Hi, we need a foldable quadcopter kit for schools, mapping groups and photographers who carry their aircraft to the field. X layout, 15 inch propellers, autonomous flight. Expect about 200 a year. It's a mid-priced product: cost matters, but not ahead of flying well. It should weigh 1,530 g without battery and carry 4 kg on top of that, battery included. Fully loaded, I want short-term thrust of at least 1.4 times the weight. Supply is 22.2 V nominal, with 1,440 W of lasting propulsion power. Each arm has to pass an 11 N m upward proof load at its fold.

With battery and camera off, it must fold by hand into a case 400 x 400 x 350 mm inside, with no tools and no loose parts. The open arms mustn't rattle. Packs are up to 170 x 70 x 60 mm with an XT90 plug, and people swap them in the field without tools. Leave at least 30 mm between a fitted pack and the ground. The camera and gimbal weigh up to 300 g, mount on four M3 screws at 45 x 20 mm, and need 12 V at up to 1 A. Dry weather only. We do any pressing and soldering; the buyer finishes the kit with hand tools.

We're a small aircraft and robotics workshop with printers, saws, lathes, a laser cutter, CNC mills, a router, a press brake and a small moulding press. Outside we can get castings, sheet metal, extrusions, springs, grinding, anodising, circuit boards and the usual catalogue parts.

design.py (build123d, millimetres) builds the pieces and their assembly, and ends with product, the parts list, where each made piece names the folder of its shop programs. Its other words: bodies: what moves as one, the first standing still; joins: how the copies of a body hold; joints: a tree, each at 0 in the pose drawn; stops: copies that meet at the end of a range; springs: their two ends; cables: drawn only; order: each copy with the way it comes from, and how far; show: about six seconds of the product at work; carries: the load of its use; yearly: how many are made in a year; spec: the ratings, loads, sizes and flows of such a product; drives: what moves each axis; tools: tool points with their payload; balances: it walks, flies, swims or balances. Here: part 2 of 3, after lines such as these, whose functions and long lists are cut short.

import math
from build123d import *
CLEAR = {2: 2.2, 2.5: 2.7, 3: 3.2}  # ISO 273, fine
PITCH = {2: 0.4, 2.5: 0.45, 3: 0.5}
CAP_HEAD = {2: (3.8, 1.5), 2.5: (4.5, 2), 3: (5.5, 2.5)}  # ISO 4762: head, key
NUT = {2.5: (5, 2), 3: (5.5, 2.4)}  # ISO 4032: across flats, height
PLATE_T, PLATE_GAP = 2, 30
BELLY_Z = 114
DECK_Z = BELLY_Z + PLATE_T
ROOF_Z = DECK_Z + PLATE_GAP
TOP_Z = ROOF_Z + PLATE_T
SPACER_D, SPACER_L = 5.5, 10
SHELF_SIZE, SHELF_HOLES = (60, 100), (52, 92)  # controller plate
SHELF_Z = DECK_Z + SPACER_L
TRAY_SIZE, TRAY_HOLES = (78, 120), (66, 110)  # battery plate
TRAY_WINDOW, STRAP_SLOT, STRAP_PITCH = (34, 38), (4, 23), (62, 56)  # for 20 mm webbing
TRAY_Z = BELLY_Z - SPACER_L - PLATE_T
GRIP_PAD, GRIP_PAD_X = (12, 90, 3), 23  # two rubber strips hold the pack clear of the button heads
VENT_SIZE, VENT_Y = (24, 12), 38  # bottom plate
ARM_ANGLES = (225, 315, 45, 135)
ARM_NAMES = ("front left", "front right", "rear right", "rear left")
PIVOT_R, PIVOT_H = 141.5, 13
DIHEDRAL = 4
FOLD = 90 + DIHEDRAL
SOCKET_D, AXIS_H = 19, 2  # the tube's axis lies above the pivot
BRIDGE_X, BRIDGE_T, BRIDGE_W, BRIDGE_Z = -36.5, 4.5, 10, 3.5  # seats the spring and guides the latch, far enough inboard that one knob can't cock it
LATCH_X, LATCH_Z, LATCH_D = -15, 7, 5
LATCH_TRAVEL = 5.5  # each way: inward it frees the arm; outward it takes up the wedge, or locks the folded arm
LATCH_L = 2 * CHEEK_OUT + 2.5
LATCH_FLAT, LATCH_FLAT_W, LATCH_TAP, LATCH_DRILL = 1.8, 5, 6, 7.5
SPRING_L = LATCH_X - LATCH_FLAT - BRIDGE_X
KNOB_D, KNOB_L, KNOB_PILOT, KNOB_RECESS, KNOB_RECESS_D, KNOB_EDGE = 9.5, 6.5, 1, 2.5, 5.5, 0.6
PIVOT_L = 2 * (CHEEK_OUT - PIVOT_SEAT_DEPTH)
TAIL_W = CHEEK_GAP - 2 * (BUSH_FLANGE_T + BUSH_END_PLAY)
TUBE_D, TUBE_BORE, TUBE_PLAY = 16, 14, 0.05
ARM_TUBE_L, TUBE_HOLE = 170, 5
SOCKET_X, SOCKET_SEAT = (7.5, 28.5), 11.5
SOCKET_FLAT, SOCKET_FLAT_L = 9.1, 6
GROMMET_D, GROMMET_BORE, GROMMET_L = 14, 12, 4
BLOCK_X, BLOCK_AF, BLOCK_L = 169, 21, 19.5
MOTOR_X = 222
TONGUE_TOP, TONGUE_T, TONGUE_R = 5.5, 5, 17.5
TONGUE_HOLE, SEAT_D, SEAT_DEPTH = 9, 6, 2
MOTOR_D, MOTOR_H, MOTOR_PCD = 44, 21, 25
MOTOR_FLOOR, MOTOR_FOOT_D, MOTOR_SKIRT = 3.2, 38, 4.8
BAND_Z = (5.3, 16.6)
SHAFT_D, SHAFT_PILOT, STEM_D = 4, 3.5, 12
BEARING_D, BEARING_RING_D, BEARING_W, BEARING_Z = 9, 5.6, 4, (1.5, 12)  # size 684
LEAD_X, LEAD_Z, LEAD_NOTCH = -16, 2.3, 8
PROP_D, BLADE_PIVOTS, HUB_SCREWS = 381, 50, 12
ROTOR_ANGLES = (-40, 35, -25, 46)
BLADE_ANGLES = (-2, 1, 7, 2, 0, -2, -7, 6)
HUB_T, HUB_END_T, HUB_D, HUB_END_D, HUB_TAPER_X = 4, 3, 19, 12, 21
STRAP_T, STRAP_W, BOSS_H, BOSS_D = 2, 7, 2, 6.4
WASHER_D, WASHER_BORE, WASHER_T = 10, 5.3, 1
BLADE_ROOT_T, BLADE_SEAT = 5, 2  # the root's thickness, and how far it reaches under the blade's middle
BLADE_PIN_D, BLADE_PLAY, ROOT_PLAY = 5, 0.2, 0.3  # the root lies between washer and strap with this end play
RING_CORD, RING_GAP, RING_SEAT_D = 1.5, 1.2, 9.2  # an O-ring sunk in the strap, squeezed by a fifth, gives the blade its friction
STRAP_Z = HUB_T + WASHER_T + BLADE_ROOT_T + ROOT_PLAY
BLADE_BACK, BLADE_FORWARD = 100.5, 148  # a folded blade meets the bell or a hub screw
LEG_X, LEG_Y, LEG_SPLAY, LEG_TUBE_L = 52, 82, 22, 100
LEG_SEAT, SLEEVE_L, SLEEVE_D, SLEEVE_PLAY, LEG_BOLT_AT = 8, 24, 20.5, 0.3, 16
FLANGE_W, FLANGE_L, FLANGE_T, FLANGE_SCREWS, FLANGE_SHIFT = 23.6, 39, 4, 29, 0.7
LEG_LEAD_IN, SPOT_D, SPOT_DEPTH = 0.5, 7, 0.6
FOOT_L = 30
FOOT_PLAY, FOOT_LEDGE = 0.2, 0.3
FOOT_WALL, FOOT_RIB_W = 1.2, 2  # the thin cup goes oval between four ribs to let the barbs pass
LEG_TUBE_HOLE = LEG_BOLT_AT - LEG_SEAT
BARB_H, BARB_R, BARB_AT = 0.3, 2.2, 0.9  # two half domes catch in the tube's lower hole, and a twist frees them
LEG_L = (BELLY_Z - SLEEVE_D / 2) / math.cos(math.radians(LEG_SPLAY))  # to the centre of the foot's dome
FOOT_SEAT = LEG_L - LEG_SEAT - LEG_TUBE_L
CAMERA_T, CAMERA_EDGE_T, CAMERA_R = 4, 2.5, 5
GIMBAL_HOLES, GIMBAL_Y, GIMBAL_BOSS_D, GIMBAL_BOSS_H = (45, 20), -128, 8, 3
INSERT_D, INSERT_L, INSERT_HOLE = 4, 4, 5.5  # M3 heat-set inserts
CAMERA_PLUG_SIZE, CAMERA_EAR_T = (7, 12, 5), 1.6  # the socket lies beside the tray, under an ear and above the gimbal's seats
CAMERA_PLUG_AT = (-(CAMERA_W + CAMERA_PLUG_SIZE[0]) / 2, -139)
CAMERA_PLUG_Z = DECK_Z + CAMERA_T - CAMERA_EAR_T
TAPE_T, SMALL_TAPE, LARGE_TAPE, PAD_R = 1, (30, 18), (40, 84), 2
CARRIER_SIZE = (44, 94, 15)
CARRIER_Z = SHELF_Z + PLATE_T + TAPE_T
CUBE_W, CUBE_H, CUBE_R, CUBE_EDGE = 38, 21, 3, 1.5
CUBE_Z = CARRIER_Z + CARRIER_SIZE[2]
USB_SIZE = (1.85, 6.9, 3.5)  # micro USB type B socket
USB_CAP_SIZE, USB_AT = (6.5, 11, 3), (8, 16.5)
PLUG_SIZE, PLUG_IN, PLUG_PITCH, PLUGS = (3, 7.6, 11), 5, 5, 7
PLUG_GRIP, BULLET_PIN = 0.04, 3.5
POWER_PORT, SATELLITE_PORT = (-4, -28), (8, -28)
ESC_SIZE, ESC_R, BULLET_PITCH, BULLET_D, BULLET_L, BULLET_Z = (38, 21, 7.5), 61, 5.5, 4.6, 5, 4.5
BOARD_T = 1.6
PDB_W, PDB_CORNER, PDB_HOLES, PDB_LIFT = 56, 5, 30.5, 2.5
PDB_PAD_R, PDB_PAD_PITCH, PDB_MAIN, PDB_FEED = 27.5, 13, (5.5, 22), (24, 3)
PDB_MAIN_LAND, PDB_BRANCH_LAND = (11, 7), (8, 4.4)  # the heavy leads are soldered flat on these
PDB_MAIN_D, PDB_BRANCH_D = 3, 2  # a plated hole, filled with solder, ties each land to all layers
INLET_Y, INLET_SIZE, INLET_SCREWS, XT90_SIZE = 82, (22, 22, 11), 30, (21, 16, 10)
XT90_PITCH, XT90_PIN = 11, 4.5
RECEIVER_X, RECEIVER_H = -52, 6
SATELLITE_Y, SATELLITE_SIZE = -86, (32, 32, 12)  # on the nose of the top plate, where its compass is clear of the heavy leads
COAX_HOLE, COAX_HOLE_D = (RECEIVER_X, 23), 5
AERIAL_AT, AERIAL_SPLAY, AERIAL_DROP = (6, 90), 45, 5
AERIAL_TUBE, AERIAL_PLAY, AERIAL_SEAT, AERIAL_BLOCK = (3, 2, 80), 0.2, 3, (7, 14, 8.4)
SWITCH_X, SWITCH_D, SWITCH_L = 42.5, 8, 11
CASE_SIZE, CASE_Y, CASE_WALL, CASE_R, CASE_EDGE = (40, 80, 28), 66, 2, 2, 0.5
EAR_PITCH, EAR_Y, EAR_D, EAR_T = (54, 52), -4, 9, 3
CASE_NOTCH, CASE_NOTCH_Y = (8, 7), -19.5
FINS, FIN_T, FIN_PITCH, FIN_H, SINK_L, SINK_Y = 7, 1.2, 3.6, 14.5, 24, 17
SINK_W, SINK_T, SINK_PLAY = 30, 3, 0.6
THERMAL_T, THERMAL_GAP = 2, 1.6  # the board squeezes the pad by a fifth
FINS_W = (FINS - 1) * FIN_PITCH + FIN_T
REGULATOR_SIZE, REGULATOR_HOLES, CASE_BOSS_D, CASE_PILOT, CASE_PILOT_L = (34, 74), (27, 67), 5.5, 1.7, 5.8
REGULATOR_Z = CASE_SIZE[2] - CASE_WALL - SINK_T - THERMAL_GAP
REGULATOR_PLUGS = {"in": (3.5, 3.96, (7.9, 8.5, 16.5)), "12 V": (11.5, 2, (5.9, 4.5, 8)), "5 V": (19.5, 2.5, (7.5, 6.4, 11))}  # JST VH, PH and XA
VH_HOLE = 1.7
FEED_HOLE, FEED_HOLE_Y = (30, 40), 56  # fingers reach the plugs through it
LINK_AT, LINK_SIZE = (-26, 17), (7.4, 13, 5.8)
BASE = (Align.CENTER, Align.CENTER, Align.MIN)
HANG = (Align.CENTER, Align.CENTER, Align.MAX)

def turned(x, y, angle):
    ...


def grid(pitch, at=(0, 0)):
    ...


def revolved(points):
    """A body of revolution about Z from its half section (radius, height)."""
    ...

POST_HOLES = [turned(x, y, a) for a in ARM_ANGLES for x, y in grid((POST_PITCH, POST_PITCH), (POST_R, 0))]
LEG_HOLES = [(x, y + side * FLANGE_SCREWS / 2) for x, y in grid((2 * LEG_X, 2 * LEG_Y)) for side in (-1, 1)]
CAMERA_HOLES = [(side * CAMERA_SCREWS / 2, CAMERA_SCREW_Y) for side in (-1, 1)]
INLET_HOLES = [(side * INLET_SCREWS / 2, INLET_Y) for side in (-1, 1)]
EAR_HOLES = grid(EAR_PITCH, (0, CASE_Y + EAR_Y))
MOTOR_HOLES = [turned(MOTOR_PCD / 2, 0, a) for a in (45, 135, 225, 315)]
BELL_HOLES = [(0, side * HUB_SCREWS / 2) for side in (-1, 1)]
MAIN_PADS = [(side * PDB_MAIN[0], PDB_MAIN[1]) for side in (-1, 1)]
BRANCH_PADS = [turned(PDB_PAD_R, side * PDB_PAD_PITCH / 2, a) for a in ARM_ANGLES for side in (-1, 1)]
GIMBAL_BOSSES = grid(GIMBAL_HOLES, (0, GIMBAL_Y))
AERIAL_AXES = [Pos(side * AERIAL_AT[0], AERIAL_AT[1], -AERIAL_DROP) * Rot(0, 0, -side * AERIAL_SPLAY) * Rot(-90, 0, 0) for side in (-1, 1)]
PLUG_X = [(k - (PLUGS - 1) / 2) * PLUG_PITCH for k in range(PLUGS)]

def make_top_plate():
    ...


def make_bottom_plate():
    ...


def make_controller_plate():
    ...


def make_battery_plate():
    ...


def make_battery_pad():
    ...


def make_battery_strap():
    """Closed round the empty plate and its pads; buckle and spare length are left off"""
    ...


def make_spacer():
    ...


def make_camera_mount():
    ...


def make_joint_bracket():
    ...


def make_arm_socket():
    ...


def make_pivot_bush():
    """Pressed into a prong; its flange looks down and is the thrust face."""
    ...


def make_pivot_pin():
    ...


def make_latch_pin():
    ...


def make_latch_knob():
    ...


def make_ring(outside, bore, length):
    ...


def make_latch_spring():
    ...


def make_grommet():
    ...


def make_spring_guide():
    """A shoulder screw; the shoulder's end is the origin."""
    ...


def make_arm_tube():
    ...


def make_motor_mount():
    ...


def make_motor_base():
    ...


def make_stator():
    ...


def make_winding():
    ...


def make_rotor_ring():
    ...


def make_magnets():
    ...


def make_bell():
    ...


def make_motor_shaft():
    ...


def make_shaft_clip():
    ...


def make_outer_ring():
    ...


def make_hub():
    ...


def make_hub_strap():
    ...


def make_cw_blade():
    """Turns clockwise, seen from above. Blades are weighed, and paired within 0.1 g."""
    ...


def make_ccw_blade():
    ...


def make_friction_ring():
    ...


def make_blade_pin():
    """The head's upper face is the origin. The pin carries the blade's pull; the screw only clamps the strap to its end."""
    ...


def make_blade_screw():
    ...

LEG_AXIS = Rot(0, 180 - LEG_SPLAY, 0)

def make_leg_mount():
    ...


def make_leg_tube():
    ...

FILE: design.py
def make_foot():
    """The dome's centre is the origin; the mouth looks down."""
    r, bore = SLEEVE_D / 2, (TUBE_D + FOOT_PLAY) / 2
    mouth, inside = r - FOOT_L, r - FOOT_WALL
    with BuildPart(mode=Mode.PRIVATE) as relief:
        add(revolved([(0, mouth), (inside, mouth), (inside, bore - inside - FOOT_SEAT), (bore, -FOOT_SEAT), (0, -FOOT_SEAT)]))
        with PolarLocations(0, 2, 45, 180):
            Box(SLEEVE_D, FOOT_RIB_W, 2 * FOOT_L, mode=Mode.SUBTRACT)
        Box(2 * FOOT_RIB_W, SLEEVE_D, 2 * FOOT_L, mode=Mode.SUBTRACT)  # the barbs' own ribs
    with BuildPart() as foot:
        with BuildSketch(Plane.XZ):
            with BuildLine():
                Polyline((0, r), (0, bore - FOOT_SEAT), (bore - FOOT_LEDGE, -FOOT_SEAT), (bore, -FOOT_SEAT), (bore, mouth + LEG_LEAD_IN), (bore + LEG_LEAD_IN, mouth), (r, mouth), (r, 0))
                CenterArc((0, 0), r, 0, 90)
            make_face()
        revolve(axis=Axis.Z)
        add(relief.part, mode=Mode.SUBTRACT)
        with PolarLocations(0, 2):
            with Locations(Location((0, BARB_H - TUBE_D / 2, BARB_AT - FOOT_SEAT - LEG_TUBE_HOLE), (-90, 0, 0))):
                Sphere(BARB_R, arc_size1=35, arc_size3=180, align=(Align.CENTER, Align.MIN, Align.MAX))
    return foot.part


# ---------------------------------------------------------------- electrics
def make_block(size, corner=0, edge=0):
    with BuildPart() as block:
        Box(*size, align=BASE)
        if corner:
            fillet(block.edges().filter_by(Axis.Z), corner)
        if edge:
            fillet(block.edges().group_by(Axis.Z)[-1], edge)
    return block.part


def make_small_tape():
    return make_block((*SMALL_TAPE, TAPE_T), PAD_R)


def make_large_tape():
    return make_block((*LARGE_TAPE, TAPE_T), PAD_R)


def make_thermal_pad():
    return make_block((SINK_W - 2, SINK_L - 2, THERMAL_T), PAD_R)


def make_regulator_case():
    w, length, h = CASE_SIZE
    with BuildPart() as case:
        Box(w, length, h, align=BASE)
        fillet(case.edges().filter_by(Axis.Z), CASE_R)
        chamfer(case.edges().group_by(Axis.Z)[-1], CASE_EDGE)
        with BuildSketch():
            with GridLocations(0, EAR_PITCH[1], 1, 2):
                with Locations((0, EAR_Y)):
                    SlotCenterToCenter(EAR_PITCH[0], EAR_D)
            with Locations(*grid(EAR_PITCH, (0, EAR_Y))):
                Circle(CLEAR[3] / 2, mode=Mode.SUBTRACT)
        extrude(amount=EAR_T)
        Box(w - 2 * CASE_WALL, length - 2 * CASE_WALL, h - CASE_WALL, align=BASE, mode=Mode.SUBTRACT)
        with Locations(*[(x, y, REGULATOR_Z) for x, y in grid(REGULATOR_HOLES)]):
            Cylinder(CASE_BOSS_D / 2, SINK_T + THERMAL_GAP, align=BASE)
            Cylinder(CASE_PILOT / 2, CASE_PILOT_L, align=BASE, mode=Mode.SUBTRACT)
        with Locations((0, SINK_Y, h)):
            Box(FINS_W + SINK_PLAY, SINK_L + SINK_PLAY, CASE_WALL, align=HANG, mode=Mode.SUBTRACT)
        with Locations((-w / 2, CASE_NOTCH_Y, 0)):
            Box(2 * CASE_WALL, *CASE_NOTCH, align=BASE, mode=Mode.SUBTRACT)
    return case.part


def sink_section():
    points = [(-SINK_W / 2, 0), (SINK_W / 2, 0), (SINK_W / 2, SINK_T)]
    for k in range(FINS):
        x = FINS_W / 2 - k * FIN_PITCH
        points += [(x, SINK_T), (x, SINK_T + FIN_H), (x - FIN_T, SINK_T + FIN_H), (x - FIN_T, SINK_T)]
    return points + [(-SINK_W / 2, SINK_T)]


def make_heat_sink():
    with BuildPart() as sink:
        with BuildSketch(Plane.YZ):
            Polygon(*sink_section(), align=None)
        extrude(amount=SINK_L / 2, both=True)
    return sink.part


def make_regulator_board():
    y, pitch, _ = REGULATOR_PLUGS["in"]
    with BuildPart() as board:
        with BuildSketch():
            Rectangle(*REGULATOR_SIZE)
            with Locations(*grid(REGULATOR_HOLES)):
                Circle(CLEAR[2.5] / 2, mode=Mode.SUBTRACT)
            with Locations((-pitch / 2, y), (pitch / 2, y)):
                Circle(VH_HOLE / 2, mode=Mode.SUBTRACT)
        extrude(amount=BOARD_T)
    return board.part


def make_power_board():
    with BuildPart() as board:
        with BuildSketch() as plan:
            Rectangle(PDB_W, PDB_W)
            chamfer(plan.vertices(), PDB_CORNER)
            for holes, d in ((grid((PDB_HOLES, PDB_HOLES)), CLEAR[3]), (MAIN_PADS, PDB_MAIN_D), (BRANCH_PADS, PDB_BRANCH_D)):
                with Locations(*holes):
                    Circle(d / 2, mode=Mode.SUBTRACT)
        extrude(amount=BOARD_T)
    return board.part


def make_speed_controller():
    length, width, h = ESC_SIZE
    with BuildPart() as esc:
        Box(length, width, h, align=BASE)
        fillet(esc.edges().filter_by(Axis.X), 1.5)
        with BuildSketch(Plane.YZ.offset(length / 2)):
            with Locations(*[(k * BULLET_PITCH, BULLET_Z) for k in (-1, 0, 1)]):
                Circle(BULLET_D / 2)
                Circle((BULLET_PIN - PLUG_GRIP) / 2, mode=Mode.SUBTRACT)
        extrude(amount=BULLET_L)
    return esc.part


def make_bullet_plug():
    with BuildPart() as plug:
        Cylinder(BULLET_PIN / 2, BULLET_L - 0.5, align=HANG)
        Cylinder(BULLET_D / 2, BULLET_L, align=BASE)
    return plug.part


def make_carrier():
    w, length, h = CARRIER_SIZE
    socket = [side - PLUG_GRIP for side in PLUG_SIZE[:2]]
    with BuildPart() as carrier:
        Box(w, length, h, align=BASE)
        fillet(carrier.edges().filter_by(Axis.Z), 2)
        with Locations(*[Location((x, length / 2, h / 2), (-90, 0, 0)) for x in PLUG_X]):
            Box(*socket, PLUG_IN, align=HANG, mode=Mode.SUBTRACT)
        with Locations((*POWER_PORT, h), (*SATELLITE_PORT, h)):
            Box(*socket[::-1], PLUG_IN + 2, align=HANG, mode=Mode.SUBTRACT)
    return carrier.part


def make_cube():
    with BuildPart() as cube:
        add(make_block((CUBE_W, CUBE_W, CUBE_H), CUBE_R, CUBE_EDGE))
        with Locations(Location((CUBE_W / 2, *USB_AT), (0, 90, 0))):
            Box(*USB_SIZE, align=HANG, mode=Mode.SUBTRACT)
    return cube.part


def make_usb_cap():
    with BuildPart() as cap:
        Box(*USB_CAP_SIZE, align=BASE)
        fillet(cap.edges().filter_by(Axis.Z), 1.5)
        Box(USB_SIZE[0] + PLUG_GRIP, USB_SIZE[1] + PLUG_GRIP, USB_SIZE[2], align=HANG)
    return cap.part


def make_inlet_sensor():
    with BuildPart() as sensor:
        Box(*INLET_SIZE, align=BASE)
        fillet(sensor.edges().filter_by(Axis.Z), 1)
        with BuildSketch():
            SlotCenterToCenter(INLET_SCREWS, 7)
            with GridLocations(INLET_SCREWS, 0, 2, 1):
                Circle(CLEAR[3] / 2, mode=Mode.SUBTRACT)
        extrude(amount=EAR_T)
    return sensor.part


def make_inlet_plug():
    """XT90 male: a shroud with two corners cut for polarity, and two pins."""
    w, length, h = XT90_SIZE
    with BuildPart() as plug:
        with BuildSketch(Plane.XZ) as shroud:
            Rectangle(w, h)
            chamfer(shroud.vertices().group_by(Axis.X)[0], 2.5)
        extrude(amount=-length)
        with BuildSketch(Plane.XZ.offset(-length)) as mouth:
            Rectangle(w - 2, h - 2)
            chamfer(mouth.vertices().group_by(Axis.X)[0], 2)
            with GridLocations(XT90_PITCH, 0, 2, 1):
                Circle(XT90_PIN / 2, mode=Mode.SUBTRACT)
        extrude(amount=length - 5, mode=Mode.SUBTRACT)
    return plug.part


def make_aerial_holder():
    """Hangs under the bottom plate on the inlet's screws."""
    (width, length, high), (d, bore, _) = AERIAL_BLOCK, AERIAL_TUBE
    reach = turned(0, length, -AERIAL_SPLAY)
    with BuildPart() as holder:
        with BuildSketch() as plan:
            with Locations((0, INLET_Y - EAR_D / 2)):
                Rectangle(INLET_SCREWS + 2 * EAR_D, AERIAL_AT[1] + reach[1] + width - INLET_Y, align=(Align.CENTER, Align.MIN))
            fillet(plan.vertices(), EAR_D / 2)
            with Locations(*INLET_HOLES):
                Circle(CLEAR[3] / 2, mode=Mode.SUBTRACT)
        extrude(amount=-EAR_T)
        with Locations(*[axis * Pos(0, -AERIAL_DROP, 0) for axis in AERIAL_AXES]):
            Box(width, high, length, align=(Align.CENTER, Align.MIN, Align.MIN))
        with Locations(*AERIAL_AXES):
            Cylinder(bore / 2, length, align=BASE, mode=Mode.SUBTRACT)
            with Locations((0, 0, AERIAL_SEAT)):
                Cylinder((d + AERIAL_PLAY) / 2, length - AERIAL_SEAT, align=BASE, mode=Mode.SUBTRACT)
    return holder.part


def make_safety_switch():
    with BuildPart() as switch:
        Cylinder(SWITCH_D / 2 + 1, 1.8, align=BASE)
        Cylinder(SWITCH_D / 2 - 1, 3.5, align=BASE)
        fillet(switch.edges().group_by(Axis.Z)[-1], 0.8)
        Cylinder(SWITCH_D / 2, SWITCH_L - 3, align=HANG)
        Cylinder(SWITCH_D / 2 - 1.5, SWITCH_L, align=HANG)
    return switch.part


# ---------------------------------------------------------------- fasteners
def make_cap_screw(d, length):
    head, key = CAP_HEAD[d]
    with BuildPart() as screw:
        Cylinder(head / 2, d, align=BASE)
        chamfer(screw.edges().group_by(Axis.Z)[-1], d / 12)
        Cylinder(d / 2, length, align=HANG)
        chamfer(screw.edges().group_by(Axis.Z)[0], 0.12 * d)
        with BuildSketch(Plane.XY.offset(d)):
            RegularPolygon(key / 2, 6, major_radius=False)
        extrude(amount=-0.55 * d, mode=Mode.SUBTRACT)
    return screw.part


def make_domed_screw(d, length, head, height, key):
    with BuildPart() as screw:
        Cylinder(head / 2, height, align=BASE)
        fillet(screw.edges().group_by(Axis.Z)[-1], 0.8 * height)
        Cylinder(d / 2, length, align=HANG)
        chamfer(screw.edges().group_by(Axis.Z)[0], 0.12 * d)
        with BuildSketch(Plane.XY.offset(height)):
            RegularPolygon(key / 2, 6, major_radius=False)
        extrude(amount=-0.6 * height, mode=Mode.SUBTRACT)
    return screw.part


def make_insert():
    with BuildPart() as insert:
        Cylinder(INSERT_D / 2, INSERT_L, align=HANG)
        Hole(3 / 2)
    return insert.part


def make_nut(d, flats, height, collar=0):
    with BuildPart() as nut:
        with BuildSketch():
            RegularPolygon(flats / 2, 6, major_radius=False)
        extrude(amount=height)
        if collar:
            Cylinder(flats / 2 - 0.2, height + collar, align=BASE)
        Hole(d / 2)
    return nut.part


# ---------------------------------------------------------------- places
FLIP = Rot(180, 0, 0)
SIDES = (Rot(-90, 0, 0), Rot(90, 0, 0))  # z toward +y, toward -y
OUTWARD = Rot(0, 90, 0)  # z toward +x
STATIONS = [Rot(0, 0, a) for a in ARM_ANGLES]
JOINTS = [s * Pos(PIVOT_R, 0, DECK_Z + PIVOT_H) for s in STATIONS]
LATCHES = [j * Pos(LATCH_X, 0, LATCH_Z) for j in JOINTS]
ARMS = [j * Rot(0, -DIHEDRAL, 0) * Pos(0, 0, AXIS_H) for j in JOINTS]
MOUNT_BOLTS = [a * Pos(SOCKET_SEAT + ARM_TUBE_L - TUBE_HOLE, 0, 0) * SIDES[k in (1, 3)] for k, a in enumerate(ARMS)]
MOTORS = [a * Pos(MOTOR_X, 0, TONGUE_TOP) for a in ARMS]
ROTORS = [m * Rot(0, 0, turn - a) for m, turn, a in zip(MOTORS, ROTOR_ANGLES, ARM_ANGLES)]
HUBS = [r * Pos(0, 0, MOTOR_H) for r in ROTORS]
PIVOTS = [h * Rot(0, 0, a) * Pos(BLADE_PIVOTS / 2, 0, 0) for h in HUBS for a in (0, 180)]
BLADES = [p * Pos(0, 0, HUB_T + WASHER_T + BLADE_SEAT) * Rot(0, 0, a) for p, a in zip(PIVOTS, BLADE_ANGLES)]
LEG_MOUNTS = [Pos(x, y, BELLY_Z) * Rot(0, 0, 180 * (x < 0)) for x, y in grid((2 * LEG_X, 2 * LEG_Y))]
LEGS = [m * LEG_AXIS for m in LEG_MOUNTS]
LEG_BOLTS = [leg * Pos(0, 0, LEG_BOLT_AT) * SIDES[k in (1, 2)] for k, leg in enumerate(LEGS)]
ESCS = [s * Pos(ESC_R, 0, DECK_Z + TAPE_T) for s in STATIONS]
BULLETS = [e * Pos(ESC_SIZE[0] / 2 + BULLET_L, k * BULLET_PITCH, BULLET_Z) * OUTWARD for e in ESCS for k in (-1, 0, 1)]
CASE = Pos(0, CASE_Y, TOP_Z)
REGULATOR = CASE * Pos(0, 0, REGULATOR_Z) * FLIP
SIGNAL_PLUGS = [Pos(x, CARRIER_SIZE[1] / 2 - PLUG_IN, CARRIER_Z + CARRIER_SIZE[2] / 2) * SIDES[0] for x in PLUG_X]
POWER_PLUG, SATELLITE_PLUG = [Pos(*port, CUBE_Z - PLUG_IN - 2) * Rot(0, 0, 90) for port in (POWER_PORT, SATELLITE_PORT)]
BOARD_PLUGS = {name: REGULATOR * Pos(0, y, BOARD_T) for name, (y, *_) in REGULATOR_PLUGS.items()}
AERIALS = [Pos(0, 0, BELLY_Z) * axis for axis in AERIAL_AXES]
PDB_Z = DECK_Z + PDB_LIFT
PDB_TOP = PDB_Z + BOARD_T

if __name__ == "__main__":
    m2x8, m25x8, m25x22 = make_cap_screw(2, 8), make_cap_screw(2.5, 8), make_cap_screw(2.5, 22)
    m3x6, m3x10, m3x14, m3x25 = (make_cap_screw(3, length) for length in (6, 10, 14, 25))
    button, tapping = make_domed_screw(3, 6, 5.7, 1.65, 2), make_domed_screw(2.2, 6.5, 4.2, 1.8, 1.3)
    m25_nut, m3_nut, lock_nut = make_nut(2.5, *NUT[2.5]), make_nut(3, *NUT[3]), make_nut(3, *NUT[3], 1.6)
    spacer, bracket, socket, bush = make_spacer(), make_joint_bracket(), make_arm_socket(), make_pivot_bush()
    pivot_pin, blade_pin, insert = make_pivot_pin(), make_blade_pin(), make_insert()
    pad, webbing, aerial_tube = make_battery_pad(), make_battery_strap(), make_ring(*AERIAL_TUBE)
    pin, knob, spring, guide = make_latch_pin(), make_latch_knob(), make_latch_spring(), make_spring_guide()
    arm_tube, motor_mount, grommet = make_arm_tube(), make_motor_mount(), make_grommet()
    base, stator, winding, band, magnets = make_motor_base(), make_stator(), make_winding(), make_rotor_ring(), make_magnets()
    bell, shaft, clip = make_bell(), make_motor_shaft(), make_shaft_clip()
    outer_ring, inner_ring = make_outer_ring(), make_ring(BEARING_RING_D, SHAFT_D, BEARING_W)
    hub, strap, ccw_blade, cw_blade = make_hub(), make_hub_strap(), make_ccw_blade(), make_cw_blade()
    washer, o_ring, blade_screw = make_ring(WASHER_D, WASHER_BORE, WASHER_T), make_friction_ring(), make_blade_screw()
    leg_mount, leg_tube, foot = make_leg_mount(), make_leg_tube(), make_foot()
    esc, bullet, tape, plug = make_speed_controller(), make_bullet_plug(), make_small_tape(), make_block(PLUG_SIZE)
    standoff, board_plug = make_ring(6, CLEAR[3], PDB_LIFT), {name: make_block(size) for name, (*_, size) in REGULATOR_PLUGS.items()}
    pdb_holes = grid((PDB_HOLES, PDB_HOLES))
    assembly = Compound(children=[
        Pos(0, 0, BELLY_Z) * make_bottom_plate(),  # Bottom plate-1
        Pos(0, 0, ROOF_Z) * make_top_plate(),  # Top plate-1
        Pos(0, 0, SHELF_Z) * make_controller_plate(),  # Controller plate-1
        Pos(0, 0, TRAY_Z) * make_battery_plate(),  # Battery plate-1
        *[Pos(x, y, z) * spacer for holes, z in ((SHELF_HOLES, DECK_Z), (TRAY_HOLES, BELLY_Z - SPACER_L)) for x, y in grid(holes)],  # Spacer
        *[Pos(x, y, BELLY_Z) * FLIP * m3x6 for x, y in grid(SHELF_HOLES)],  # Spacer screw
        *[Pos(x, y, z) * m3x6 for holes, z in ((SHELF_HOLES, SHELF_Z + PLATE_T), (TRAY_HOLES, DECK_Z)) for x, y in grid(holes)],  # Spacer screw
        *[Pos(x, y, TRAY_Z) * FLIP * button for x, y in grid(TRAY_HOLES)],  # Tray screw
        *[Pos(side * GRIP_PAD_X, 0, TRAY_Z - GRIP_PAD[2]) * pad for side in (-1, 1)],  # Battery pad
        *[Pos(0, side * STRAP_PITCH[1] / 2, TRAY_Z) * webbing for side in (-1, 1)],  # Battery strap
        *[Pos(x, y, BELLY_Z) * FLIP * m25x8 for x, y in POST_HOLES],  # Plate screw
        *[Pos(x, y, TOP_Z) * m25x8 for x, y in POST_HOLES],  # Plate screw
        Pos(0, 0, DECK_Z) * make_camera_mount(),  # Camera mount-1
        *[Pos(x, y, BELLY_Z) * FLIP * m3x10 for x, y in CAMERA_HOLES],  # Camera screw
        *[Pos(x, y, DECK_Z + CAMERA_T) * lock_nut for x, y in CAMERA_HOLES],  # Camera nut
        *[Pos(x, y, DECK_Z - GIMBAL_BOSS_H) * FLIP * insert for x, y in GIMBAL_BOSSES],  # Gimbal insert
        *[j * bracket for j in JOINTS],  # Joint bracket
        *[a * socket for a in ARMS],  # Arm socket
        *[j * side * Pos(0, 0, TAIL_W / 2) * FLIP * bush for j in JOINTS for side in SIDES],  # Pivot bush
        *[j * SIDES[0] * pivot_pin for j in JOINTS],  # Pivot pin
        *[j * side * Pos(0, 0, PIVOT_L / 2) * button for j in JOINTS for side in SIDES],  # Pivot screw
        *[at * SIDES[0] * pin for at in LATCHES],  # Latch pin
        *[at * side * Pos(0, 0, LATCH_L / 2 - KNOB_PILOT) * knob for at in LATCHES for side in SIDES],  # Latch knob
        *[at * side * Pos(0, 0, LATCH_L / 2 - KNOB_PILOT + KNOB_L - KNOB_RECESS) * m2x8 for at in LATCHES for side in SIDES],  # Knob screw
        *[at * Pos(-LATCH_FLAT - SPRING_L, 0, 0) * OUTWARD * spring for at in LATCHES],  # Latch spring
        *[at * Pos(-LATCH_FLAT, 0, 0) * OUTWARD * FLIP * guide for at in LATCHES],  # Spring guide
        *[a * Pos(SOCKET_SEAT, 0, 0) * arm_tube for a in ARMS],  # Arm tube
        *[a * Pos(SOCKET_SEAT + TUBE_HOLE, 0, SOCKET_FLAT) * m25x22 for a in ARMS],  # Socket bolt
        *[a * Pos(SOCKET_SEAT + TUBE_HOLE, 0, -SOCKET_FLAT) * FLIP * m25_nut for a in ARMS],  # Socket nut
        *[a * Pos(BLOCK_X, 0, 0) * motor_mount for a in ARMS],  # Motor mount
        *[a * Pos(x - GROMMET_L, 0, 0) * OUTWARD * grommet for a in ARMS for x in (SOCKET_SEAT, BLOCK_X + BLOCK_L)],  # Grommet
        *[b * Pos(0, 0, BLOCK_AF / 2) * m3x25 for b in MOUNT_BOLTS],  # Mount bolt
        *[b * FLIP * Pos(0, 0, BLOCK_AF / 2) * m3_nut for b in MOUNT_BOLTS],  # Mount nut
        *[m * base for m in MOTORS],  # Motor base
        *[m * stator for m in MOTORS],  # Stator
        *[m * winding for m in MOTORS],  # Winding
        *[m * Pos(0, 0, z) * outer_ring for m in MOTORS for z in BEARING_Z],  # Bearing outer ring
        *[r * Pos(0, 0, z) * inner_ring for r in ROTORS for z in BEARING_Z],  # Bearing inner ring
        *[r * shaft for r in ROTORS],  # Motor shaft
        *[r * clip for r in ROTORS],  # Shaft clip
        *[r * bell for r in ROTORS],  # Bell
        *[r * band for r in ROTORS],  # Rotor ring
        *[r * magnets for r in ROTORS],  # Magnets
        *[m * Pos(x, y, SEAT_DEPTH - TONGUE_T) * FLIP * m3x6 for m in MOTORS for x, y in MOTOR_HOLES],  # Motor screw
        *[h * hub for h in HUBS[0::2]],  # Black hub
        *[h * hub for h in HUBS[1::2]],  # Red hub
        *[h * Pos(0, 0, STRAP_Z) * strap for h in HUBS[0::2]],  # Black hub strap
        *[h * Pos(0, 0, STRAP_Z) * strap for h in HUBS[1::2]],  # Red hub strap
        *[h * Pos(x, y, HUB_T) * m25x8 for h in HUBS for x, y in BELL_HOLES],  # Hub screw
        *[b * ccw_blade for b in BLADES[0:2] + BLADES[4:6]],  # CCW blade
        *[b * cw_blade for b in BLADES[2:4] + BLADES[6:8]],  # CW blade
        *[p * Pos(0, 0, HUB_T) * washer for p in PIVOTS],  # Blade washer
        *[p * Pos(0, 0, STRAP_Z - ROOT_PLAY + RING_GAP / 2) * o_ring for p in PIVOTS],  # Friction ring
        *[p * Pos(0, 0, HUB_T - HUB_END_T) * blade_pin for p in PIVOTS],  # Blade pin
        *[p * Pos(0, 0, STRAP_Z + STRAP_T + BOSS_H) * blade_screw for p in PIVOTS],  # Blade screw
        *[m * leg_mount for m in LEG_MOUNTS],  # Leg mount
        *[leg * Pos(0, 0, LEG_SEAT) * leg_tube for leg in LEGS],  # Leg tube
        *[leg * Pos(0, 0, LEG_L) * foot for leg in LEGS],  # Foot
        *[b * Pos(0, 0, SLEEVE_D / 2 - SPOT_DEPTH) * m3x25 for b in LEG_BOLTS],  # Leg bolt
        *[b * FLIP * Pos(0, 0, SLEEVE_D / 2 - SPOT_DEPTH) * lock_nut for b in LEG_BOLTS],  # Leg nut
        *[Pos(x, y, DECK_Z) * m3x10 for x, y in LEG_HOLES],  # Flange screw
        *[Pos(x, y, BELLY_Z - FLANGE_T + SPOT_DEPTH) * FLIP * lock_nut for x, y in LEG_HOLES],  # Flange nut
        Pos(0, 0, PDB_Z) * make_power_board(),  # Power board-1
        *[Pos(x, y, DECK_Z) * standoff for x, y in pdb_holes],  # Board spacer
        *[Pos(x, y, BELLY_Z) * FLIP * m3x10 for x, y in pdb_holes],  # Board screw
        *[Pos(x, y, PDB_TOP) * m3_nut for x, y in pdb_holes],  # Board nut
        *[e * Pos(0, 0, -TAPE_T) * tape for e in ESCS],  # Small tape
        *[e * esc for e in ESCS],  # Speed controller
        *[b * bullet for b in BULLETS],  # Bullet plug
        Pos(RECEIVER_X, 0, DECK_Z) * Rot(0, 0, 90) * tape,  # Small tape-5
        Pos(RECEIVER_X, 0, DECK_Z + TAPE_T) * Rot(0, 0, 90) * make_block((*SMALL_TAPE, RECEIVER_H), 2, 0.8),  # Receiver-1
        Pos(0, INLET_Y, DECK_Z) * make_inlet_sensor(),  # Inlet sensor-1
        Pos(0, INLET_Y + INLET_SIZE[1] / 2, DECK_Z + INLET_SIZE[2] / 2) * make_inlet_plug(),  # Inlet plug-1
        *[Pos(x, y, DECK_Z + EAR_T) * m3x14 for x, y in INLET_HOLES],  # Inlet screw
        *[Pos(x, y, BELLY_Z - EAR_T) * FLIP * lock_nut for x, y in INLET_HOLES],  # Inlet nut
        Pos(0, 0, BELLY_Z) * make_aerial_holder(),  # Aerial holder-1
        *[at * Pos(0, 0, AERIAL_SEAT) * aerial_tube for at in AERIALS],  # Aerial tube
        Pos(0, 0, CARRIER_Z - TAPE_T) * make_large_tape(),  # Large tape-1
        Pos(0, 0, CARRIER_Z) * make_carrier(),  # Controller carrier-1
        Pos(0, 0, CUBE_Z) * make_cube(),  # Controller cube-1
        Pos(0, 0, CUBE_Z) * Pos(CUBE_W / 2, *USB_AT) * OUTWARD * make_usb_cap(),  # USB cap-1
        *[at * plug for at in SIGNAL_PLUGS + [POWER_PLUG, SATELLITE_PLUG]],  # Controller plug
        CASE * make_regulator_case(),  # Regulator case-1
        CASE * Pos(0, SINK_Y, REGULATOR_Z + THERMAL_GAP) * Rot(0, 0, 90) * make_heat_sink(),  # Heat sink-1
        CASE * Pos(0, SINK_Y, REGULATOR_Z + THERMAL_GAP - THERMAL_T) * make_thermal_pad(),  # Thermal pad-1
        REGULATOR * make_regulator_board(),  # Regulator board-1
        BOARD_PLUGS["in"] * board_plug["in"],  # Regulator plug-1
        BOARD_PLUGS["12 V"] * board_plug["12 V"],  # Gimbal supply plug-1
        BOARD_PLUGS["5 V"] * board_plug["5 V"],  # Controller supply plug-1
        *[REGULATOR * Pos(x, y, BOARD_T) * tapping for x, y in grid(REGULATOR_HOLES)],  # Regulator screw
        *[Pos(x, y, TOP_Z + EAR_T) * m3x10 for x, y in EAR_HOLES],  # Case screw
        *[Pos(x, y, ROOF_Z) * FLIP * lock_nut for x, y in EAR_HOLES],  # Case nut
        Pos(*LINK_AT, TOP_Z) * make_block(LINK_SIZE, 0.5),  # Power link-1
        Pos(SWITCH_X, 0, TOP_Z) * make_safety_switch(),  # Safety switch-1
        Pos(SWITCH_X, 0, ROOF_Z) * FLIP * make_nut(SWITCH_D, 13, 4),  # Switch nut-1
        Pos(0, SATELLITE_Y, TOP_Z) * tape,  # Small tape-6
        Pos(0, SATELLITE_Y, TOP_Z + TAPE_T) * make_block(SATELLITE_SIZE, 3, 1),  # Satellite receiver-1
        Pos(*CAMERA_PLUG_AT, CAMERA_PLUG_Z) * FLIP * make_block(CAMERA_PLUG_SIZE, 0.5),  # Camera plug-1
    ])


# ---------------------------------------------------------------- wiring
# Rails
#   Battery (not in the kit), 14.8 to 25.2 V, 77 A at 2.3 kg a rotor and 96 A peak: XT90 inlet and sensor, two 10 AWG leads, power board.
#     A fuse would drop the aircraft, so the motor branches have none. A charged pack would drive 30 A through each motor:
#     each speed controller's current limit is set to 24 A, and the flight controller brings the pack's current, which it reads, back to 64 A within seconds.
#     Power board to each 40 A speed controller: a 14 AWG pair. Speed controller to its motor (16 A, 24 A peak): three 18 AWG phases in braided sleeve, on bullet plugs.
#     Power board, through its 5 A fuse, to the regulator: a 22 AWG pair.
#   5 V, 0.8 A lasting and 2 A peak, with a clamp diode: regulator, power link, flight controller, on latching plugs.
#     The controller feeds both receivers, the sensor and the safety switch through their leads.
#   12 V, 1 A lasting: regulator, through a 1.5 A fuse of its own that opens long before the feed's, to the camera plug; the pair's outer end is in spiral wrap.
#   The regulator's feed and the 12 V pair each have a loop, so that they are plugged in with the top plate held up.
# Signals, each on its own plug of the flight controller: four throttles, radio receiver, satellite receiver with compass (CAN bus, four poles), current and voltage sensor, safety switch.
# Radio: two coaxial aerials leave the receiver through the bottom plate; their bare ends lie in the aerial tubes.
# The motors have no brake and no encoder: each speed controller reads the rotor's place from the idle phase.
# Stop: the safety switch and the radio's kill switch cut all four throttles; pulling the XT90 isolates.
RED, BLACK = "#b4202c rubber", "black rubber"
PHASE_D, BRANCH_D, MAIN_D, PAIR_D, SIGNAL_D, COAX_D, WRAP_D = 2.6, 3.4, 5, 1.4, 1.8, 1.1, 7
BEND = 3.4  # in diameters
LEAD_PITCH, LOOP_Y = 2.5, 100
PLUG_END = (CARRIER_SIZE[1] / 2 - PLUG_IN + PLUG_SIZE[2], CARRIER_Z + CARRIER_SIZE[2] / 2)

UNDER_PIVOT = (-10, -6)  # the phases pass inside the fold, so that folding slackens them
PHASE_LANES = [  # y and z in the socket's throat, beside the socket's bolt, and over the mount's
    ((-2.7, -3.7), (-3.9, -1.5), (-2.65, 3.6)),
    ((0.3, -4.4), (3.5, -3.4), (0, 4)),
    ((2.8, -3.5), (5, -0.6), (2.65, 3.6)),
]


def place(at, *point):
    return [round(v, 3) for v in (at * Pos(*point)).position]


def way(at, *direction):
    return [round(v, 4) for v in (at * Pos(*direction)).position - at.position]


def run(corners, d, body="frame", at=Location()):
    """Points and directions of a cable that follows straights, with a bend at each corner."""
    corners = [Vector(c) for c in corners]
    ways = [(b - a).normalized() for a, b in zip(corners, corners[1:])]
    points = [(corners[0], ways[0])]
    for corner, before, after in zip(corners[1:], ways, ways[1:]):
        reach = BEND * d * math.tan(math.radians(before.get_angle(after)) / 2)
        points += [(corner - before * reach, before), (corner + after * reach, after)]
    points.append((corners[-1], ways[-1]))
    return [[body, place(at, *p), way(at, *w)] for p, w in points]


def cable(d, finish, corners, at=Location()):
    return {"d": d, "finish": finish, "through": run(corners, d, at=at)}


def phase(k, lane):
    throat, bolt, (y, z) = PHASE_LANES[lane]
    plug = (ESC_R + ESC_SIZE[0] / 2 + 2 * BULLET_L - PIVOT_R, (lane - 1) * BULLET_PITCH, TAPE_T + BULLET_Z - PIVOT_H)
    fixed = [(plug, 0), ((UNDER_PIVOT[0], y, UNDER_PIVOT[1]), 0.1)]
    swung = [((SOCKET_X[0], *throat), 0.4), ((SOCKET_SEAT + TUBE_HOLE, *bolt), 0.1), ((BLOCK_X, y, z), 0), ((BLOCK_X + BLOCK_L - 1, y, z), 0)]
    swung += [((MOTOR_X + x, y, TONGUE_TOP + LEAD_Z), 0) for x in (-MOTOR_FOOT_D / 2 - 1, LEAD_X)]
    through = [["frame", place(JOINTS[k], *p), way(JOINTS[k], 1, 0, rise)] for p, rise in fixed]
    through += [[f"{ARM_NAMES[k]} arm", place(ARMS[k], *p), way(ARMS[k], 1, 0, rise)] for p, rise in swung]
    return {"d": PHASE_D, "finish": BLACK, "through": through}


def aerial(side, tube):
    x, y, z = COAX_HOLE[0] + side * COAX_D, COAX_HOLE[1], DECK_Z + TAPE_T + RECEIVER_H / 2
    low, lane, entry = BELLY_Z - AERIAL_DROP, VENT_Y - 4 - side * COAX_D, place(tube, 0, 0, -AERIAL_AT[0])
    corners = [(x, SMALL_TAPE[0] / 2, z), (x, y, z), (x, y, low), (x, lane, low), (entry[0], lane, low), entry, place(tube, 0, 0, AERIAL_TUBE[2])]
    return cable(COAX_D, "grey plastic", corners)


def signal(corners, plug, turn_y, rise=0, d=SIGNAL_D):
    """A lead that runs aft from its last corner and turns into its plug on the controller."""
    y, z = PLUG_END[0], PLUG_END[1] + rise
    return cable(d, BLACK, [*corners, (corners[-1][0], turn_y, z), (PLUG_X[plug], turn_y, z), (PLUG_X[plug], y, z)])


def regulator_pin(name, side):
    _, pitch, size = REGULATOR_PLUGS[name]
    return place(BOARD_PLUGS[name], side * pitch / 2, 0, size[2])


def camera_lead(side=0):
    """Corners of the 12 V lead, from between the plates round the tray's left edge into the camera plug."""
    (x, y), (_, length, high) = CAMERA_PLUG_AT, CAMERA_PLUG_SIZE
    x, z = x + side * PAIR_D / 2, CAMERA_PLUG_Z - high / 2
    return [(x + 3, -55, SHELF_Z + 7), (x + 1, -85, SHELF_Z + 7), (x - 3, -122, z + 1), (x, y + length / 2, z)]


def wiring():
    cables = [phase(k, lane) for k in range(4) for lane in range(3)]
    for side, colour in ((-1, RED), (1, BLACK)):
        y, z = side * PDB_PAD_PITCH / 2, PDB_TOP + BRANCH_D / 2
        cables += [cable(BRANCH_D, colour, [(PDB_PAD_R - PDB_BRANCH_LAND[0] / 4, y, z), (ESC_R - ESC_SIZE[0] / 2, y, z)], s) for s in STATIONS]
        x, z = side * PDB_MAIN[0], PDB_TOP + MAIN_D / 2
        cables.append(cable(MAIN_D, colour, [(x, PDB_MAIN[1] - PDB_MAIN_LAND[0] / 4, z), (x, INLET_Y - INLET_SIZE[1] / 2, z)]))
        pin, y, z = regulator_pin("in", side), -side * PDB_FEED[1], PDB_TOP + PAIR_D / 2
        x, level = SWITCH_X - 3 - side, ROOF_Z - 4.5 - side
        cables.append(cable(PAIR_D, colour, [(PDB_FEED[0], y, z), (x, y, z), (x, y + 14, SHELF_Z + 5), (x, INLET_Y - 4, SHELF_Z + 5), (x, LOOP_Y - side, level), (pin[0], LOOP_Y - side, level), (*pin[:2], level), pin]))
        pin, wrapped = regulator_pin("12 V", side), camera_lead(side)
        x, lane = -FEED_HOLE[0] / 2 + side, wrapped[0][0]
        cables.append(cable(PAIR_D, colour, [pin, (*pin[:2], level), (x, pin[1], level), (x, LOOP_Y + side, level), (lane, LOOP_Y + side, level), (lane, 0, level), *wrapped]))
        pin, x, z = regulator_pin("5 V", side), LINK_AT[0] - side * LEAD_PITCH / 2, TOP_Z + LINK_SIZE[2] / 2
        y, loop, back = pin[1] + side, -EAR_PITCH[0] / 2 - EAR_D - side, LINK_AT[1] + LINK_SIZE[1] / 2
        cables.append(cable(PAIR_D, colour, [pin, (pin[0], y, z), (loop, y, z + 1), (loop, back + 9, z + 1), (x, back + 3, z), (x, back, z)]))
        port, arch = place(POWER_PLUG, 0, side * LEAD_PITCH / 2, PLUG_SIZE[2]), (12, 8) if side < 0 else (2, 3)
        front = LINK_AT[1] - LINK_SIZE[1] / 2
        cables.append(cable(PAIR_D, colour, [(x, front, z), (x, front - 8, z), (x, port[1], z + arch[0]), (*port[:2], z + arch[1]), port]))
    esc, esc_top, level = (ESC_R + 4) / math.sqrt(2), DECK_Z + TAPE_T + ESC_SIZE[2], PLUG_END[1]
    for side, front, rear in ((-1, 0, 1), (1, 6, 5)):
        cables.append(signal([(side * esc, -esc, esc_top), (side * esc, -esc, level - 2), (side * (esc + 8), 0, level)], front, 66))
        cables.append(signal([(side * esc, esc, esc_top), (side * esc, esc, level)], rear, 70))
    for rise in (-LEAD_PITCH, 0, LEAD_PITCH):  # return, 5 V and signal
        y, z = 8 - rise, level + rise
        cables.append(signal([(RECEIVER_X, y, DECK_Z + TAPE_T + RECEIVER_H), (RECEIVER_X, y, z - 4), (RECEIVER_X + 2, 40, z + 1)], 2, 74, rise, PAIR_D))
    cables.append(signal([(SWITCH_X, 0, TOP_Z - SWITCH_L), (SWITCH_X, 0, level - 8), (SWITCH_X - 6, 30, level + 2)], 4, 74))
    cables.append(cable(SIGNAL_D, BLACK, [(0, INLET_Y, DECK_Z + INLET_SIZE[2]), (0, INLET_Y, level), (0, *PLUG_END)]))
    port, z = place(SATELLITE_PLUG, 0, 0, PLUG_SIZE[2]), TOP_Z + TAPE_T + SATELLITE_SIZE[2] / 2
    cables.append(cable(SIGNAL_D, BLACK, [port, (*port[:2], z), (port[0], SATELLITE_Y + SATELLITE_SIZE[1] / 2, z)]))
    cables.append(cable(WRAP_D, "light grey plastic", camera_lead()))
    cables += [aerial(side, tube) for side, tube in zip((-1, 1), AERIALS)]
    return cables


# ---------------------------------------------------------------- product
def copies(name, k=0, each=1):
    return [f"{name}-{k * each + i + 1}" for i in range(each)]


def handed(kind, k, each=1):
    """Hub, strap or blades of rotor k: black and anticlockwise, or red and clockwise."""
    return copies(("CCW blade", "CW blade")[k % 2] if kind == "blade" else f"{('Black', 'Red')[k % 2]} {kind}", k // 2, each)


def stator_parts(k):
    return copies("Motor base", k) + copies("Stator", k) + copies("Winding", k) + copies("Bearing outer ring", k, 2)


def rotor_parts(k):
    return [c for name in ("Bell", "Rotor ring", "Magnets", "Motor shaft", "Shaft clip") for c in copies(name, k)] + copies("Bearing inner ring", k, 2)


def put(names, at=Location(), direction=(0, 0, 1), travel=30):
    return {"put": names, "from": way(at, *direction), "travel": travel}


UP, DOWN = (0, 0, 1), (0, 0, -1)
bodies, joints, stops, springs, drives, joins, order = {"frame": []}, [], [], [], [], [], []
for k, name in enumerate(ARM_NAMES):
    joint, arm, hub_at = JOINTS[k], ARMS[k], HUBS[k]
    one = lambda piece: copies(piece, k)
    two = lambda piece: copies(piece, k, 2)
    bodies[f"{name} latch"] = one("Latch pin") + one("Spring guide") + two("Latch knob") + two("Knob screw")
    bodies[f"{name} arm"] = [c for p in ("Arm socket", "Arm tube", "Socket bolt", "Socket nut", "Motor mount", "Mount bolt", "Mount nut") for c in one(p)]
    bodies[f"{name} arm"] += two("Pivot bush") + two("Grommet") + stator_parts(k) + copies("Motor screw", k, 4)
    bodies[f"{name} rotor"] = rotor_parts(k) + handed("hub", k) + handed("hub strap", k) + [c for p in ("Hub screw", "Blade pin", "Blade screw", "Blade washer", "Friction ring") for c in two(p)]
    joints += [
        {"name": f"{name} latch", "type": "slide", "on": "frame", "moves": f"{name} latch", "at": place(LATCHES[k], 0, 0, 0), "axis": way(joint, -1, 0, 0),
         "range": [-LATCH_TRAVEL, LATCH_TRAVEL], "after": {f"{name} fold": FOLD}},
        {"name": f"{name} fold", "type": "hinge", "on": "frame", "moves": f"{name} arm", "at": place(joint, 0, 0, 0), "axis": way(joint, 0, 1, 0), "range": [0, FOLD],
         "after": {f"{name} latch": LATCH_TRAVEL}, "lifted": True, "holds_by": one("Latch pin") + one("Arm socket")},  # on opening, the tail's ramp moves the latch
        {"name": f"{name} rotor", "type": "hinge", "on": f"{name} arm", "moves": f"{name} rotor", "at": place(hub_at, 0, 0, 0), "axis": way(hub_at, *UP)},
    ]
    stops += [{"joint": f"{name} latch", "at": at, "between": one("Latch pin") + one("Joint bracket")} for at in (-LATCH_TRAVEL, LATCH_TRAVEL)]
    stops += [{"joint": f"{name} fold", "at": at, "between": one("Arm socket") + one("Joint bracket")} for at in (0, FOLD)]
    springs.append({"copy": one("Latch spring")[0], "from": ["frame", place(joint, BRIDGE_X, 0, LATCH_Z)], "to": [f"{name} latch", place(LATCHES[k], -LATCH_FLAT, 0, 0)]})
    # 0.025 N m/A at 16 A and 24 A. The speed is unloaded, 380 rpm/V at 22.2 V; the propeller gives 2.3 kg at 6,400 rpm and 0.48 N m.
    drives.append({"joint": f"{name} rotor", "by": one("Stator") + one("Magnets"), "rated": 0.4, "peak": 0.6, "speed": round(380 * 22.2 * 6)})
    for i, blade in enumerate(handed("blade", k, 2)):
        n = 2 * k + i
        bodies[f"{name} blade {i + 1}"] = [blade]
        joints.append({"name": f"{name} blade {i + 1}", "type": "hinge", "on": f"{name} rotor", "moves": f"{name} blade {i + 1}", "at": place(BLADES[n], 0, 0, 0), "axis": way(hub_at, *UP),
                       "range": sorted(end * (-1) ** k - BLADE_ANGLES[n] for end in (-BLADE_BACK, BLADE_FORWARD)), "holds_by": [f"Friction ring-{n + 1}", blade]})
    joins += [[bush, *one("Arm socket"), "press"] for bush in two("Pivot bush")] + [[pin, *handed("hub", k), "press"] for pin in two("Blade pin")]
    joins += [one("Foot") + one("Leg tube") + ["snap"], one("Small tape") + one("Speed controller") + ["glue"]]
    joins += [[plug, *one("Speed controller"), "press"] for plug in copies("Bullet plug", k, 3)]
    sides = list(zip((1, -1), two("Pivot bush"), two("Pivot screw"), two("Latch knob"), two("Knob screw")))
    grommets = two("Grommet")
    joins += [[grommet, *one(piece), "press"] for grommet, piece in zip(grommets, ("Arm socket", "Motor mount"))]
    order.append({"group": f"{name} socket", "steps": [
        {"put": one("Arm socket")},
        *[put([bush], joint, (0, side, 0), 8) for side, bush, *_ in sides],
        put(grommets[:1], arm, (1, 0, 0))]})
    order.append({"group": f"{name} joint", "steps": [
        {"put": one("Joint bracket")},
        put([f"@{name} socket"], joint, (1, 0, 0)),
        put(one("Pivot pin"), joint, (0, 1, 0)),
        *[put([screw], joint, (0, side, 0), 12) for side, _, screw, *_ in sides],
        put(one("Latch pin"), joint, (0, 1, 0)),
        *[put([piece], joint, (0, side, 0), 12) for side, _, _, *pair in sides for piece in pair],  # the knobs centre the pin for its guide
        put(one("Latch spring"), joint, UP, 15),
        put(one("Spring guide"), joint, (-1, 0, 0), 40)]})
    # Mount, tube and joint go over the motor's leads in turn. Each bolt goes in after the leads, which are drawn taut beside its hole, and is tightened with the motor set level.
    order.append({"group": f"{name} arm", "steps": [
        {"put": one("Motor mount")},
        put(grommets[1:], arm, (-1, 0, 0)),
        put(stator_parts(k) + rotor_parts(k), arm, UP),
        put(copies("Motor screw", k, 4), arm, DOWN, 10),
        put(one("Arm tube"), arm, (-1, 0, 0)),
        put(one("Mount bolt"), MOUNT_BOLTS[k], UP),
        put(one("Mount nut"), MOUNT_BOLTS[k], DOWN, 8),
        put([f"@{name} joint"], arm, (-1, 0, 0)),
        put(one("Socket bolt"), arm, UP),
        put(one("Socket nut"), arm, DOWN, 8)]})
    order.append({"group": f"leg {k + 1}", "steps": [
        {"put": one("Leg tube")},
        put(one("Foot"), LEGS[k], UP),
        put(one("Leg mount"), LEGS[k], DOWN),
        put(one("Leg bolt"), LEG_BOLTS[k], UP),
        put(one("Leg nut"), LEG_BOLTS[k], DOWN, 8)]})
    order.append({"group": f"{name} propeller", "steps": [
        {"put": handed("hub", k)},
        put(two("Blade pin"), hub_at, DOWN, 20),
        *[put(names, hub_at, UP, 20) for names in (two("Blade washer"), handed("blade", k, 2), two("Friction ring"), handed("hub strap", k), two("Blade screw"))]]})

spacer_screws = [copies("Spacer screw", k, 4) for k in range(3)]
board_plugs = ["Regulator plug-1", "Gimbal supply plug-1", "Controller supply plug-1"]
order += [
    {"group": "regulator board", "steps": [{"put": ["Regulator board-1"]}, put(board_plugs, direction=DOWN)]},
    {"group": "regulator", "steps": [
        {"put": ["Regulator case-1"]},
        *[put(names, direction=DOWN, travel=40) for names in (["Heat sink-1"], ["Thermal pad-1"], ["@regulator board"], copies("Regulator screw", 0, 4))]]},
    {"group": "lid", "steps": [
        {"put": ["Top plate-1"]}, put(["@regulator"]), put(copies("Case screw", 0, 4)), put(copies("Case nut", 0, 4), direction=DOWN),
        put(["Safety switch-1", "Power link-1"]), put(["Switch nut-1"], direction=DOWN),
        put(["Small tape-6"]), put(["Satellite receiver-1"])]},
    {"group": "camera mount", "steps": [{"put": ["Camera mount-1"]}, put(copies("Gimbal insert", 0, 4), direction=DOWN), put(["Camera plug-1"], direction=DOWN)]},
    {"group": "aerials", "steps": [{"put": ["Aerial holder-1"]}, *[put(copies("Aerial tube", k), at) for k, at in enumerate(AERIALS)]]},
    {"group": "battery plate", "steps": [{"put": ["Battery plate-1"]}, put(copies("Battery pad", 0, 2), direction=DOWN), {"put": copies("Battery strap", 0, 2), "in_place": "threaded"}]},
    {"put": ["Bottom plate-1"]},
    *[put([f"@{name} arm"]) for name in ARM_NAMES],
    put(copies("Plate screw", 0, 16), direction=DOWN, travel=12),
    *[put([f"@leg {k + 1}"], direction=DOWN) for k in range(4)],
    put(copies("Flange screw", 0, 8), travel=40), put(copies("Flange nut", 0, 8), direction=DOWN, travel=4.5),
    put(copies("Board screw", 0, 4), direction=DOWN), put(copies("Board spacer", 0, 4)), put(["Power board-1"]), put(copies("Board nut", 0, 4)),
    put(copies("Small tape", 0, 5)), put(copies("Speed controller", 0, 4) + ["Receiver-1"]),
    *[{"put": copies("Bullet plug", k, 3), "path": [way(at, 6, 0, 0), way(at, 0, 20, 0), [0, 0, 40]]} for k, at in enumerate(STATIONS)],
    put(["Inlet sensor-1", "Inlet plug-1"]), put(copies("Inlet screw", 0, 2)), put(["@aerials"], direction=DOWN), put(copies("Inlet nut", 0, 2), direction=DOWN),
    put(copies("Spacer", 0, 4)), put(spacer_screws[0], direction=DOWN), put(["Controller plate-1"]), put(spacer_screws[1]),
    put(["@camera mount"]), put(copies("Camera screw", 0, 2), direction=DOWN), put(copies("Camera nut", 0, 2)),
    put(copies("Spacer", 1, 4), direction=DOWN), put(spacer_screws[2]), put(["@battery plate"], direction=DOWN, travel=110), put(copies("Tray screw", 0, 4), direction=DOWN),
    put(["Large tape-1"]), put(["Controller carrier-1", "Controller cube-1"]),
    put(copies("Controller plug", 0, PLUGS), direction=(0, 1, 0), travel=8), put([f"Controller plug-{PLUGS + 1}"]),
    put(["@lid"], travel=40), put(copies("Plate screw", 1, 16)), put([f"Controller plug-{PLUGS + 2}"]), put(["USB cap-1"], direction=(1, 0, 0), travel=8),
    *[step for k, name in enumerate(ARM_NAMES) for step in (put([f"@{name} propeller"], HUBS[k]), put(copies("Hub screw", k, 2), HUBS[k]))],
]
joins += [[tape, "Bottom plate-1", "glue"] for tape in copies("Small tape", 0, 5)]
joins += [[a, b, "glue"] for a, b in (("Small tape-5", "Receiver-1"), ("Small tape-6", "Top plate-1"), ("Small tape-6", "Satellite receiver-1"), ("Large tape-1", "Controller plate-1"), ("Large tape-1", "Controller carrier-1"))]
joins += [["Power link-1", "Top plate-1", "glue"], ["Camera plug-1", "Camera mount-1", "glue"]]  # a scrap of thin tape under each
joins += [[pad, "Battery plate-1", "glue"] for pad in copies("Battery pad", 0, 2)] + [[tube, "Aerial holder-1", "glue"] for tube in copies("Aerial tube", 0, 2)]
joins += [[insert, "Camera mount-1", "press"] for insert in copies("Gimbal insert", 0, 4)]
joins += [["Thermal pad-1", "Heat sink-1", "glue"]]  # by its own tack, until the board squeezes it
# These plugs and the bullet plugs hold by their sprung contacts and pull out by hand
joins += [[plug, "Controller carrier-1", "press"] for plug in copies("Controller plug", 0, PLUGS + 2)] + [["USB cap-1", "Controller cube-1", "press"]]
joins += [[plug, "Regulator board-1", "solder"] for plug in board_plugs] + [["Inlet plug-1", "Inlet sensor-1", "solder"]]


def every(joint, value):
    return {f"{name} {joint}": value for name in ARM_NAMES}


def blades(angle):
    """Each hub stands across its arm; at 90 degrees both blades point inward along it."""
    move = {}
    for k, name in enumerate(ARM_NAMES):
        hub = math.remainder(ROTOR_ANGLES[k] - ARM_ANGLES[k], 360)
        move[f"{name} rotor"] = math.copysign(90, hub) - hub
        move.update({f"{name} blade {i + 1}": angle * math.copysign(1, hub) * (-1) ** i - BLADE_ANGLES[2 * k + i] for i in range(2)})
    return move


def rotors(turns):
    return {f"{name} rotor": 360 * turns * (-1) ** k for k, name in enumerate(ARM_NAMES)}


def made(folder, material, finish):
    return {"folder": folder, "material": material, "finish": finish}


def bought(name, finish, material, grams, *threads):
    return {"bought": name, "finish": finish, "material": material, "grams": grams, **({"threads": list(threads)} if threads else {})}


def thread(d, start, end, male=False, pitch=None):
    return {"male": male, "d": d, "pitch": pitch or PITCH[d], "from": list(start), "to": list(end)}


CARBON = "phenolic laminate"
ARM_STOCK = "aluminium 6061-T6"
ALLOY, GLOSS, BLACK_ALLOY, RED_ALLOY, SILVER = "aluminium 6061-T6", "#232326 plastic", "#1b1b1d anodised", "#b01c38 anodised", "aluminium"
MOTOR = "brushless outrunner motor 4008, 380 rpm/V, 22.2 V 360 W, 18 slots, 24 poles"
CONTROLLER = "flight controller with inertial cube on its carrier, 5 V 3 W"
INLET = "XT90 battery inlet with current and voltage sensor, 22.2 V 100 A"
BLACK_SCREWS = {"Plate screw": "M2.5x8", "Hub screw": "M2.5x8", "Socket bolt": "M2.5x22", "Knob screw": "M2x8", "Spacer screw": "M3x6", "Mount bolt": "M3x25", "Leg bolt": "M3x25", "Inlet screw": "M3x14",
                **{f"{name} screw": "M3x10" for name in ("Flange", "Camera", "Board", "Case")}}

product = {
    "name": "Folding carbon quadcopter",
    "yearly": 200,
    "pieces": {
        "Top plate": made("top_plate", CARBON, GLOSS),
        "Bottom plate": made("bottom_plate", CARBON, GLOSS),
        "Controller plate": made("controller_plate", CARBON, GLOSS),
        "Battery plate": made("battery_plate", CARBON, GLOSS),
        "Arm tube": made("arm_tube", ARM_STOCK, "#2b2b2f anodised"),
        "Leg tube": made("leg_tube", CARBON, "#2b2b2f plastic"),
        "Spacer": made("spacer", ALLOY, BLACK_ALLOY),
        "Joint bracket": made("joint_bracket", ALLOY, BLACK_ALLOY),
        "Arm socket": made("arm_socket", ALLOY, BLACK_ALLOY),
        "Pivot bush": made("pivot_bush", "phosphor bronze", "bronze"),
        "Pivot pin": made("pivot_pin", "stainless steel 17-4 PH", "stainless steel"),  # from hardened bar, about 1,000 MPa yield
        "Blade pin": made("blade_pin", "stainless steel 303", "stainless steel"),
        "Latch pin": made("latch_pin", "stainless steel 303", "stainless steel"),
        "Latch knob": made("latch_knob", ALLOY, RED_ALLOY),
        "Latch spring": made("latch_spring", "stainless steel 304", "stainless steel"),
        "Motor mount": made("motor_mount", ALLOY, SILVER),
        "Black hub": made("hub", ALLOY, BLACK_ALLOY),
        "Red hub": made("hub", ALLOY, RED_ALLOY),
        "Black hub strap": made("hub_strap", ALLOY, BLACK_ALLOY),
        "Red hub strap": made("hub_strap", ALLOY, RED_ALLOY),
        "CCW blade": made("ccw_blade", "PA6-GF30", "#4a4a4e plastic"),
        "CW blade": made("cw_blade", "PA6-GF30", "#4a4a4e plastic"),
        "Leg mount": made("leg_mount", "ABS", "#1b1b1e plastic"),
        "Foot": made("foot", "ABS", "#262628 plastic"),
        "Camera mount": made("camera_mount", "ABS", "#9aa0a6 plastic"),
        "Regulator case": made("regulator_case", "ABS", "#666664 plastic"),
        "Aerial holder": made("aerial_holder", "ABS", "#1b1b1e plastic"),
        "Battery pad": made("battery_pad", "rubber EPDM", "black rubber"),
        "Heat sink": made("heat_sink", "aluminium 6063-T6", BLACK_ALLOY),
        "Thermal pad": made("thermal_pad", "silicone", "grey rubber"),
        "Small tape": made("small_tape", "foam", "dark grey rubber"),
        "Large tape": made("large_tape", "foam", "dark grey rubber"),
        "Power board": made("power_board", "FR4", "black plastic"),
        "Regulator board": made("regulator_board", "FR4", "green plastic"),
        "Motor base": bought(MOTOR, SILVER, "aluminium", 11, *[thread(3, (x, y, 0), (x, y, MOTOR_FLOOR)) for x, y in MOTOR_HOLES]),
        "Stator": bought(MOTOR, "grey paint", "steel", 38),
        "Winding": bought(MOTOR, "copper", "copper", 22),
        "Bearing outer ring": bought(MOTOR, "stainless steel", "steel", 0.7),
        "Bearing inner ring": bought(MOTOR, "stainless steel", "steel", 0.3),
        "Motor shaft": bought(MOTOR, "stainless steel", "steel", 2.4),
        "Shaft clip": bought(MOTOR, "blackened steel", "steel", 0.1),
        "Bell": bought(MOTOR, SILVER, "aluminium", 5, *[thread(2.5, (x, y, MOTOR_H), (x, y, BAND_Z[1] + 0.2)) for x, y in BELL_HOLES]),
        "Rotor ring": bought(MOTOR, "#18191b paint", "steel", 9.6),
        "Magnets": bought(MOTOR, "nickel", "steel", 7.6),
        "Speed controller": bought("brushless speed controller 40 A, 4 to 6 cells, with adjustable current limit, in shrink sleeve", "black plastic", "plastic", 26),
        "Bullet plug": bought("bullet plug 3.5 mm 40 A, sleeved", "black rubber", "brass", 1),
        "Controller carrier": bought(CONTROLLER, "black plastic", "plastic", 40),
        "Controller cube": bought(CONTROLLER, "#6c6d6b paint", "aluminium", 33),
        "USB cap": bought("dust cap for a micro USB socket", "black rubber", "silicone", 0.3),
        "Controller plug": bought("keyed crimp plug, 2 to 4 poles, 3 A", "black plastic", "plastic", 0.4),
        "Receiver": bought("radio receiver 2.4 GHz, 5 V 0.3 W, two aerials on 200 mm coaxial leads", "black plastic", "plastic", 6),
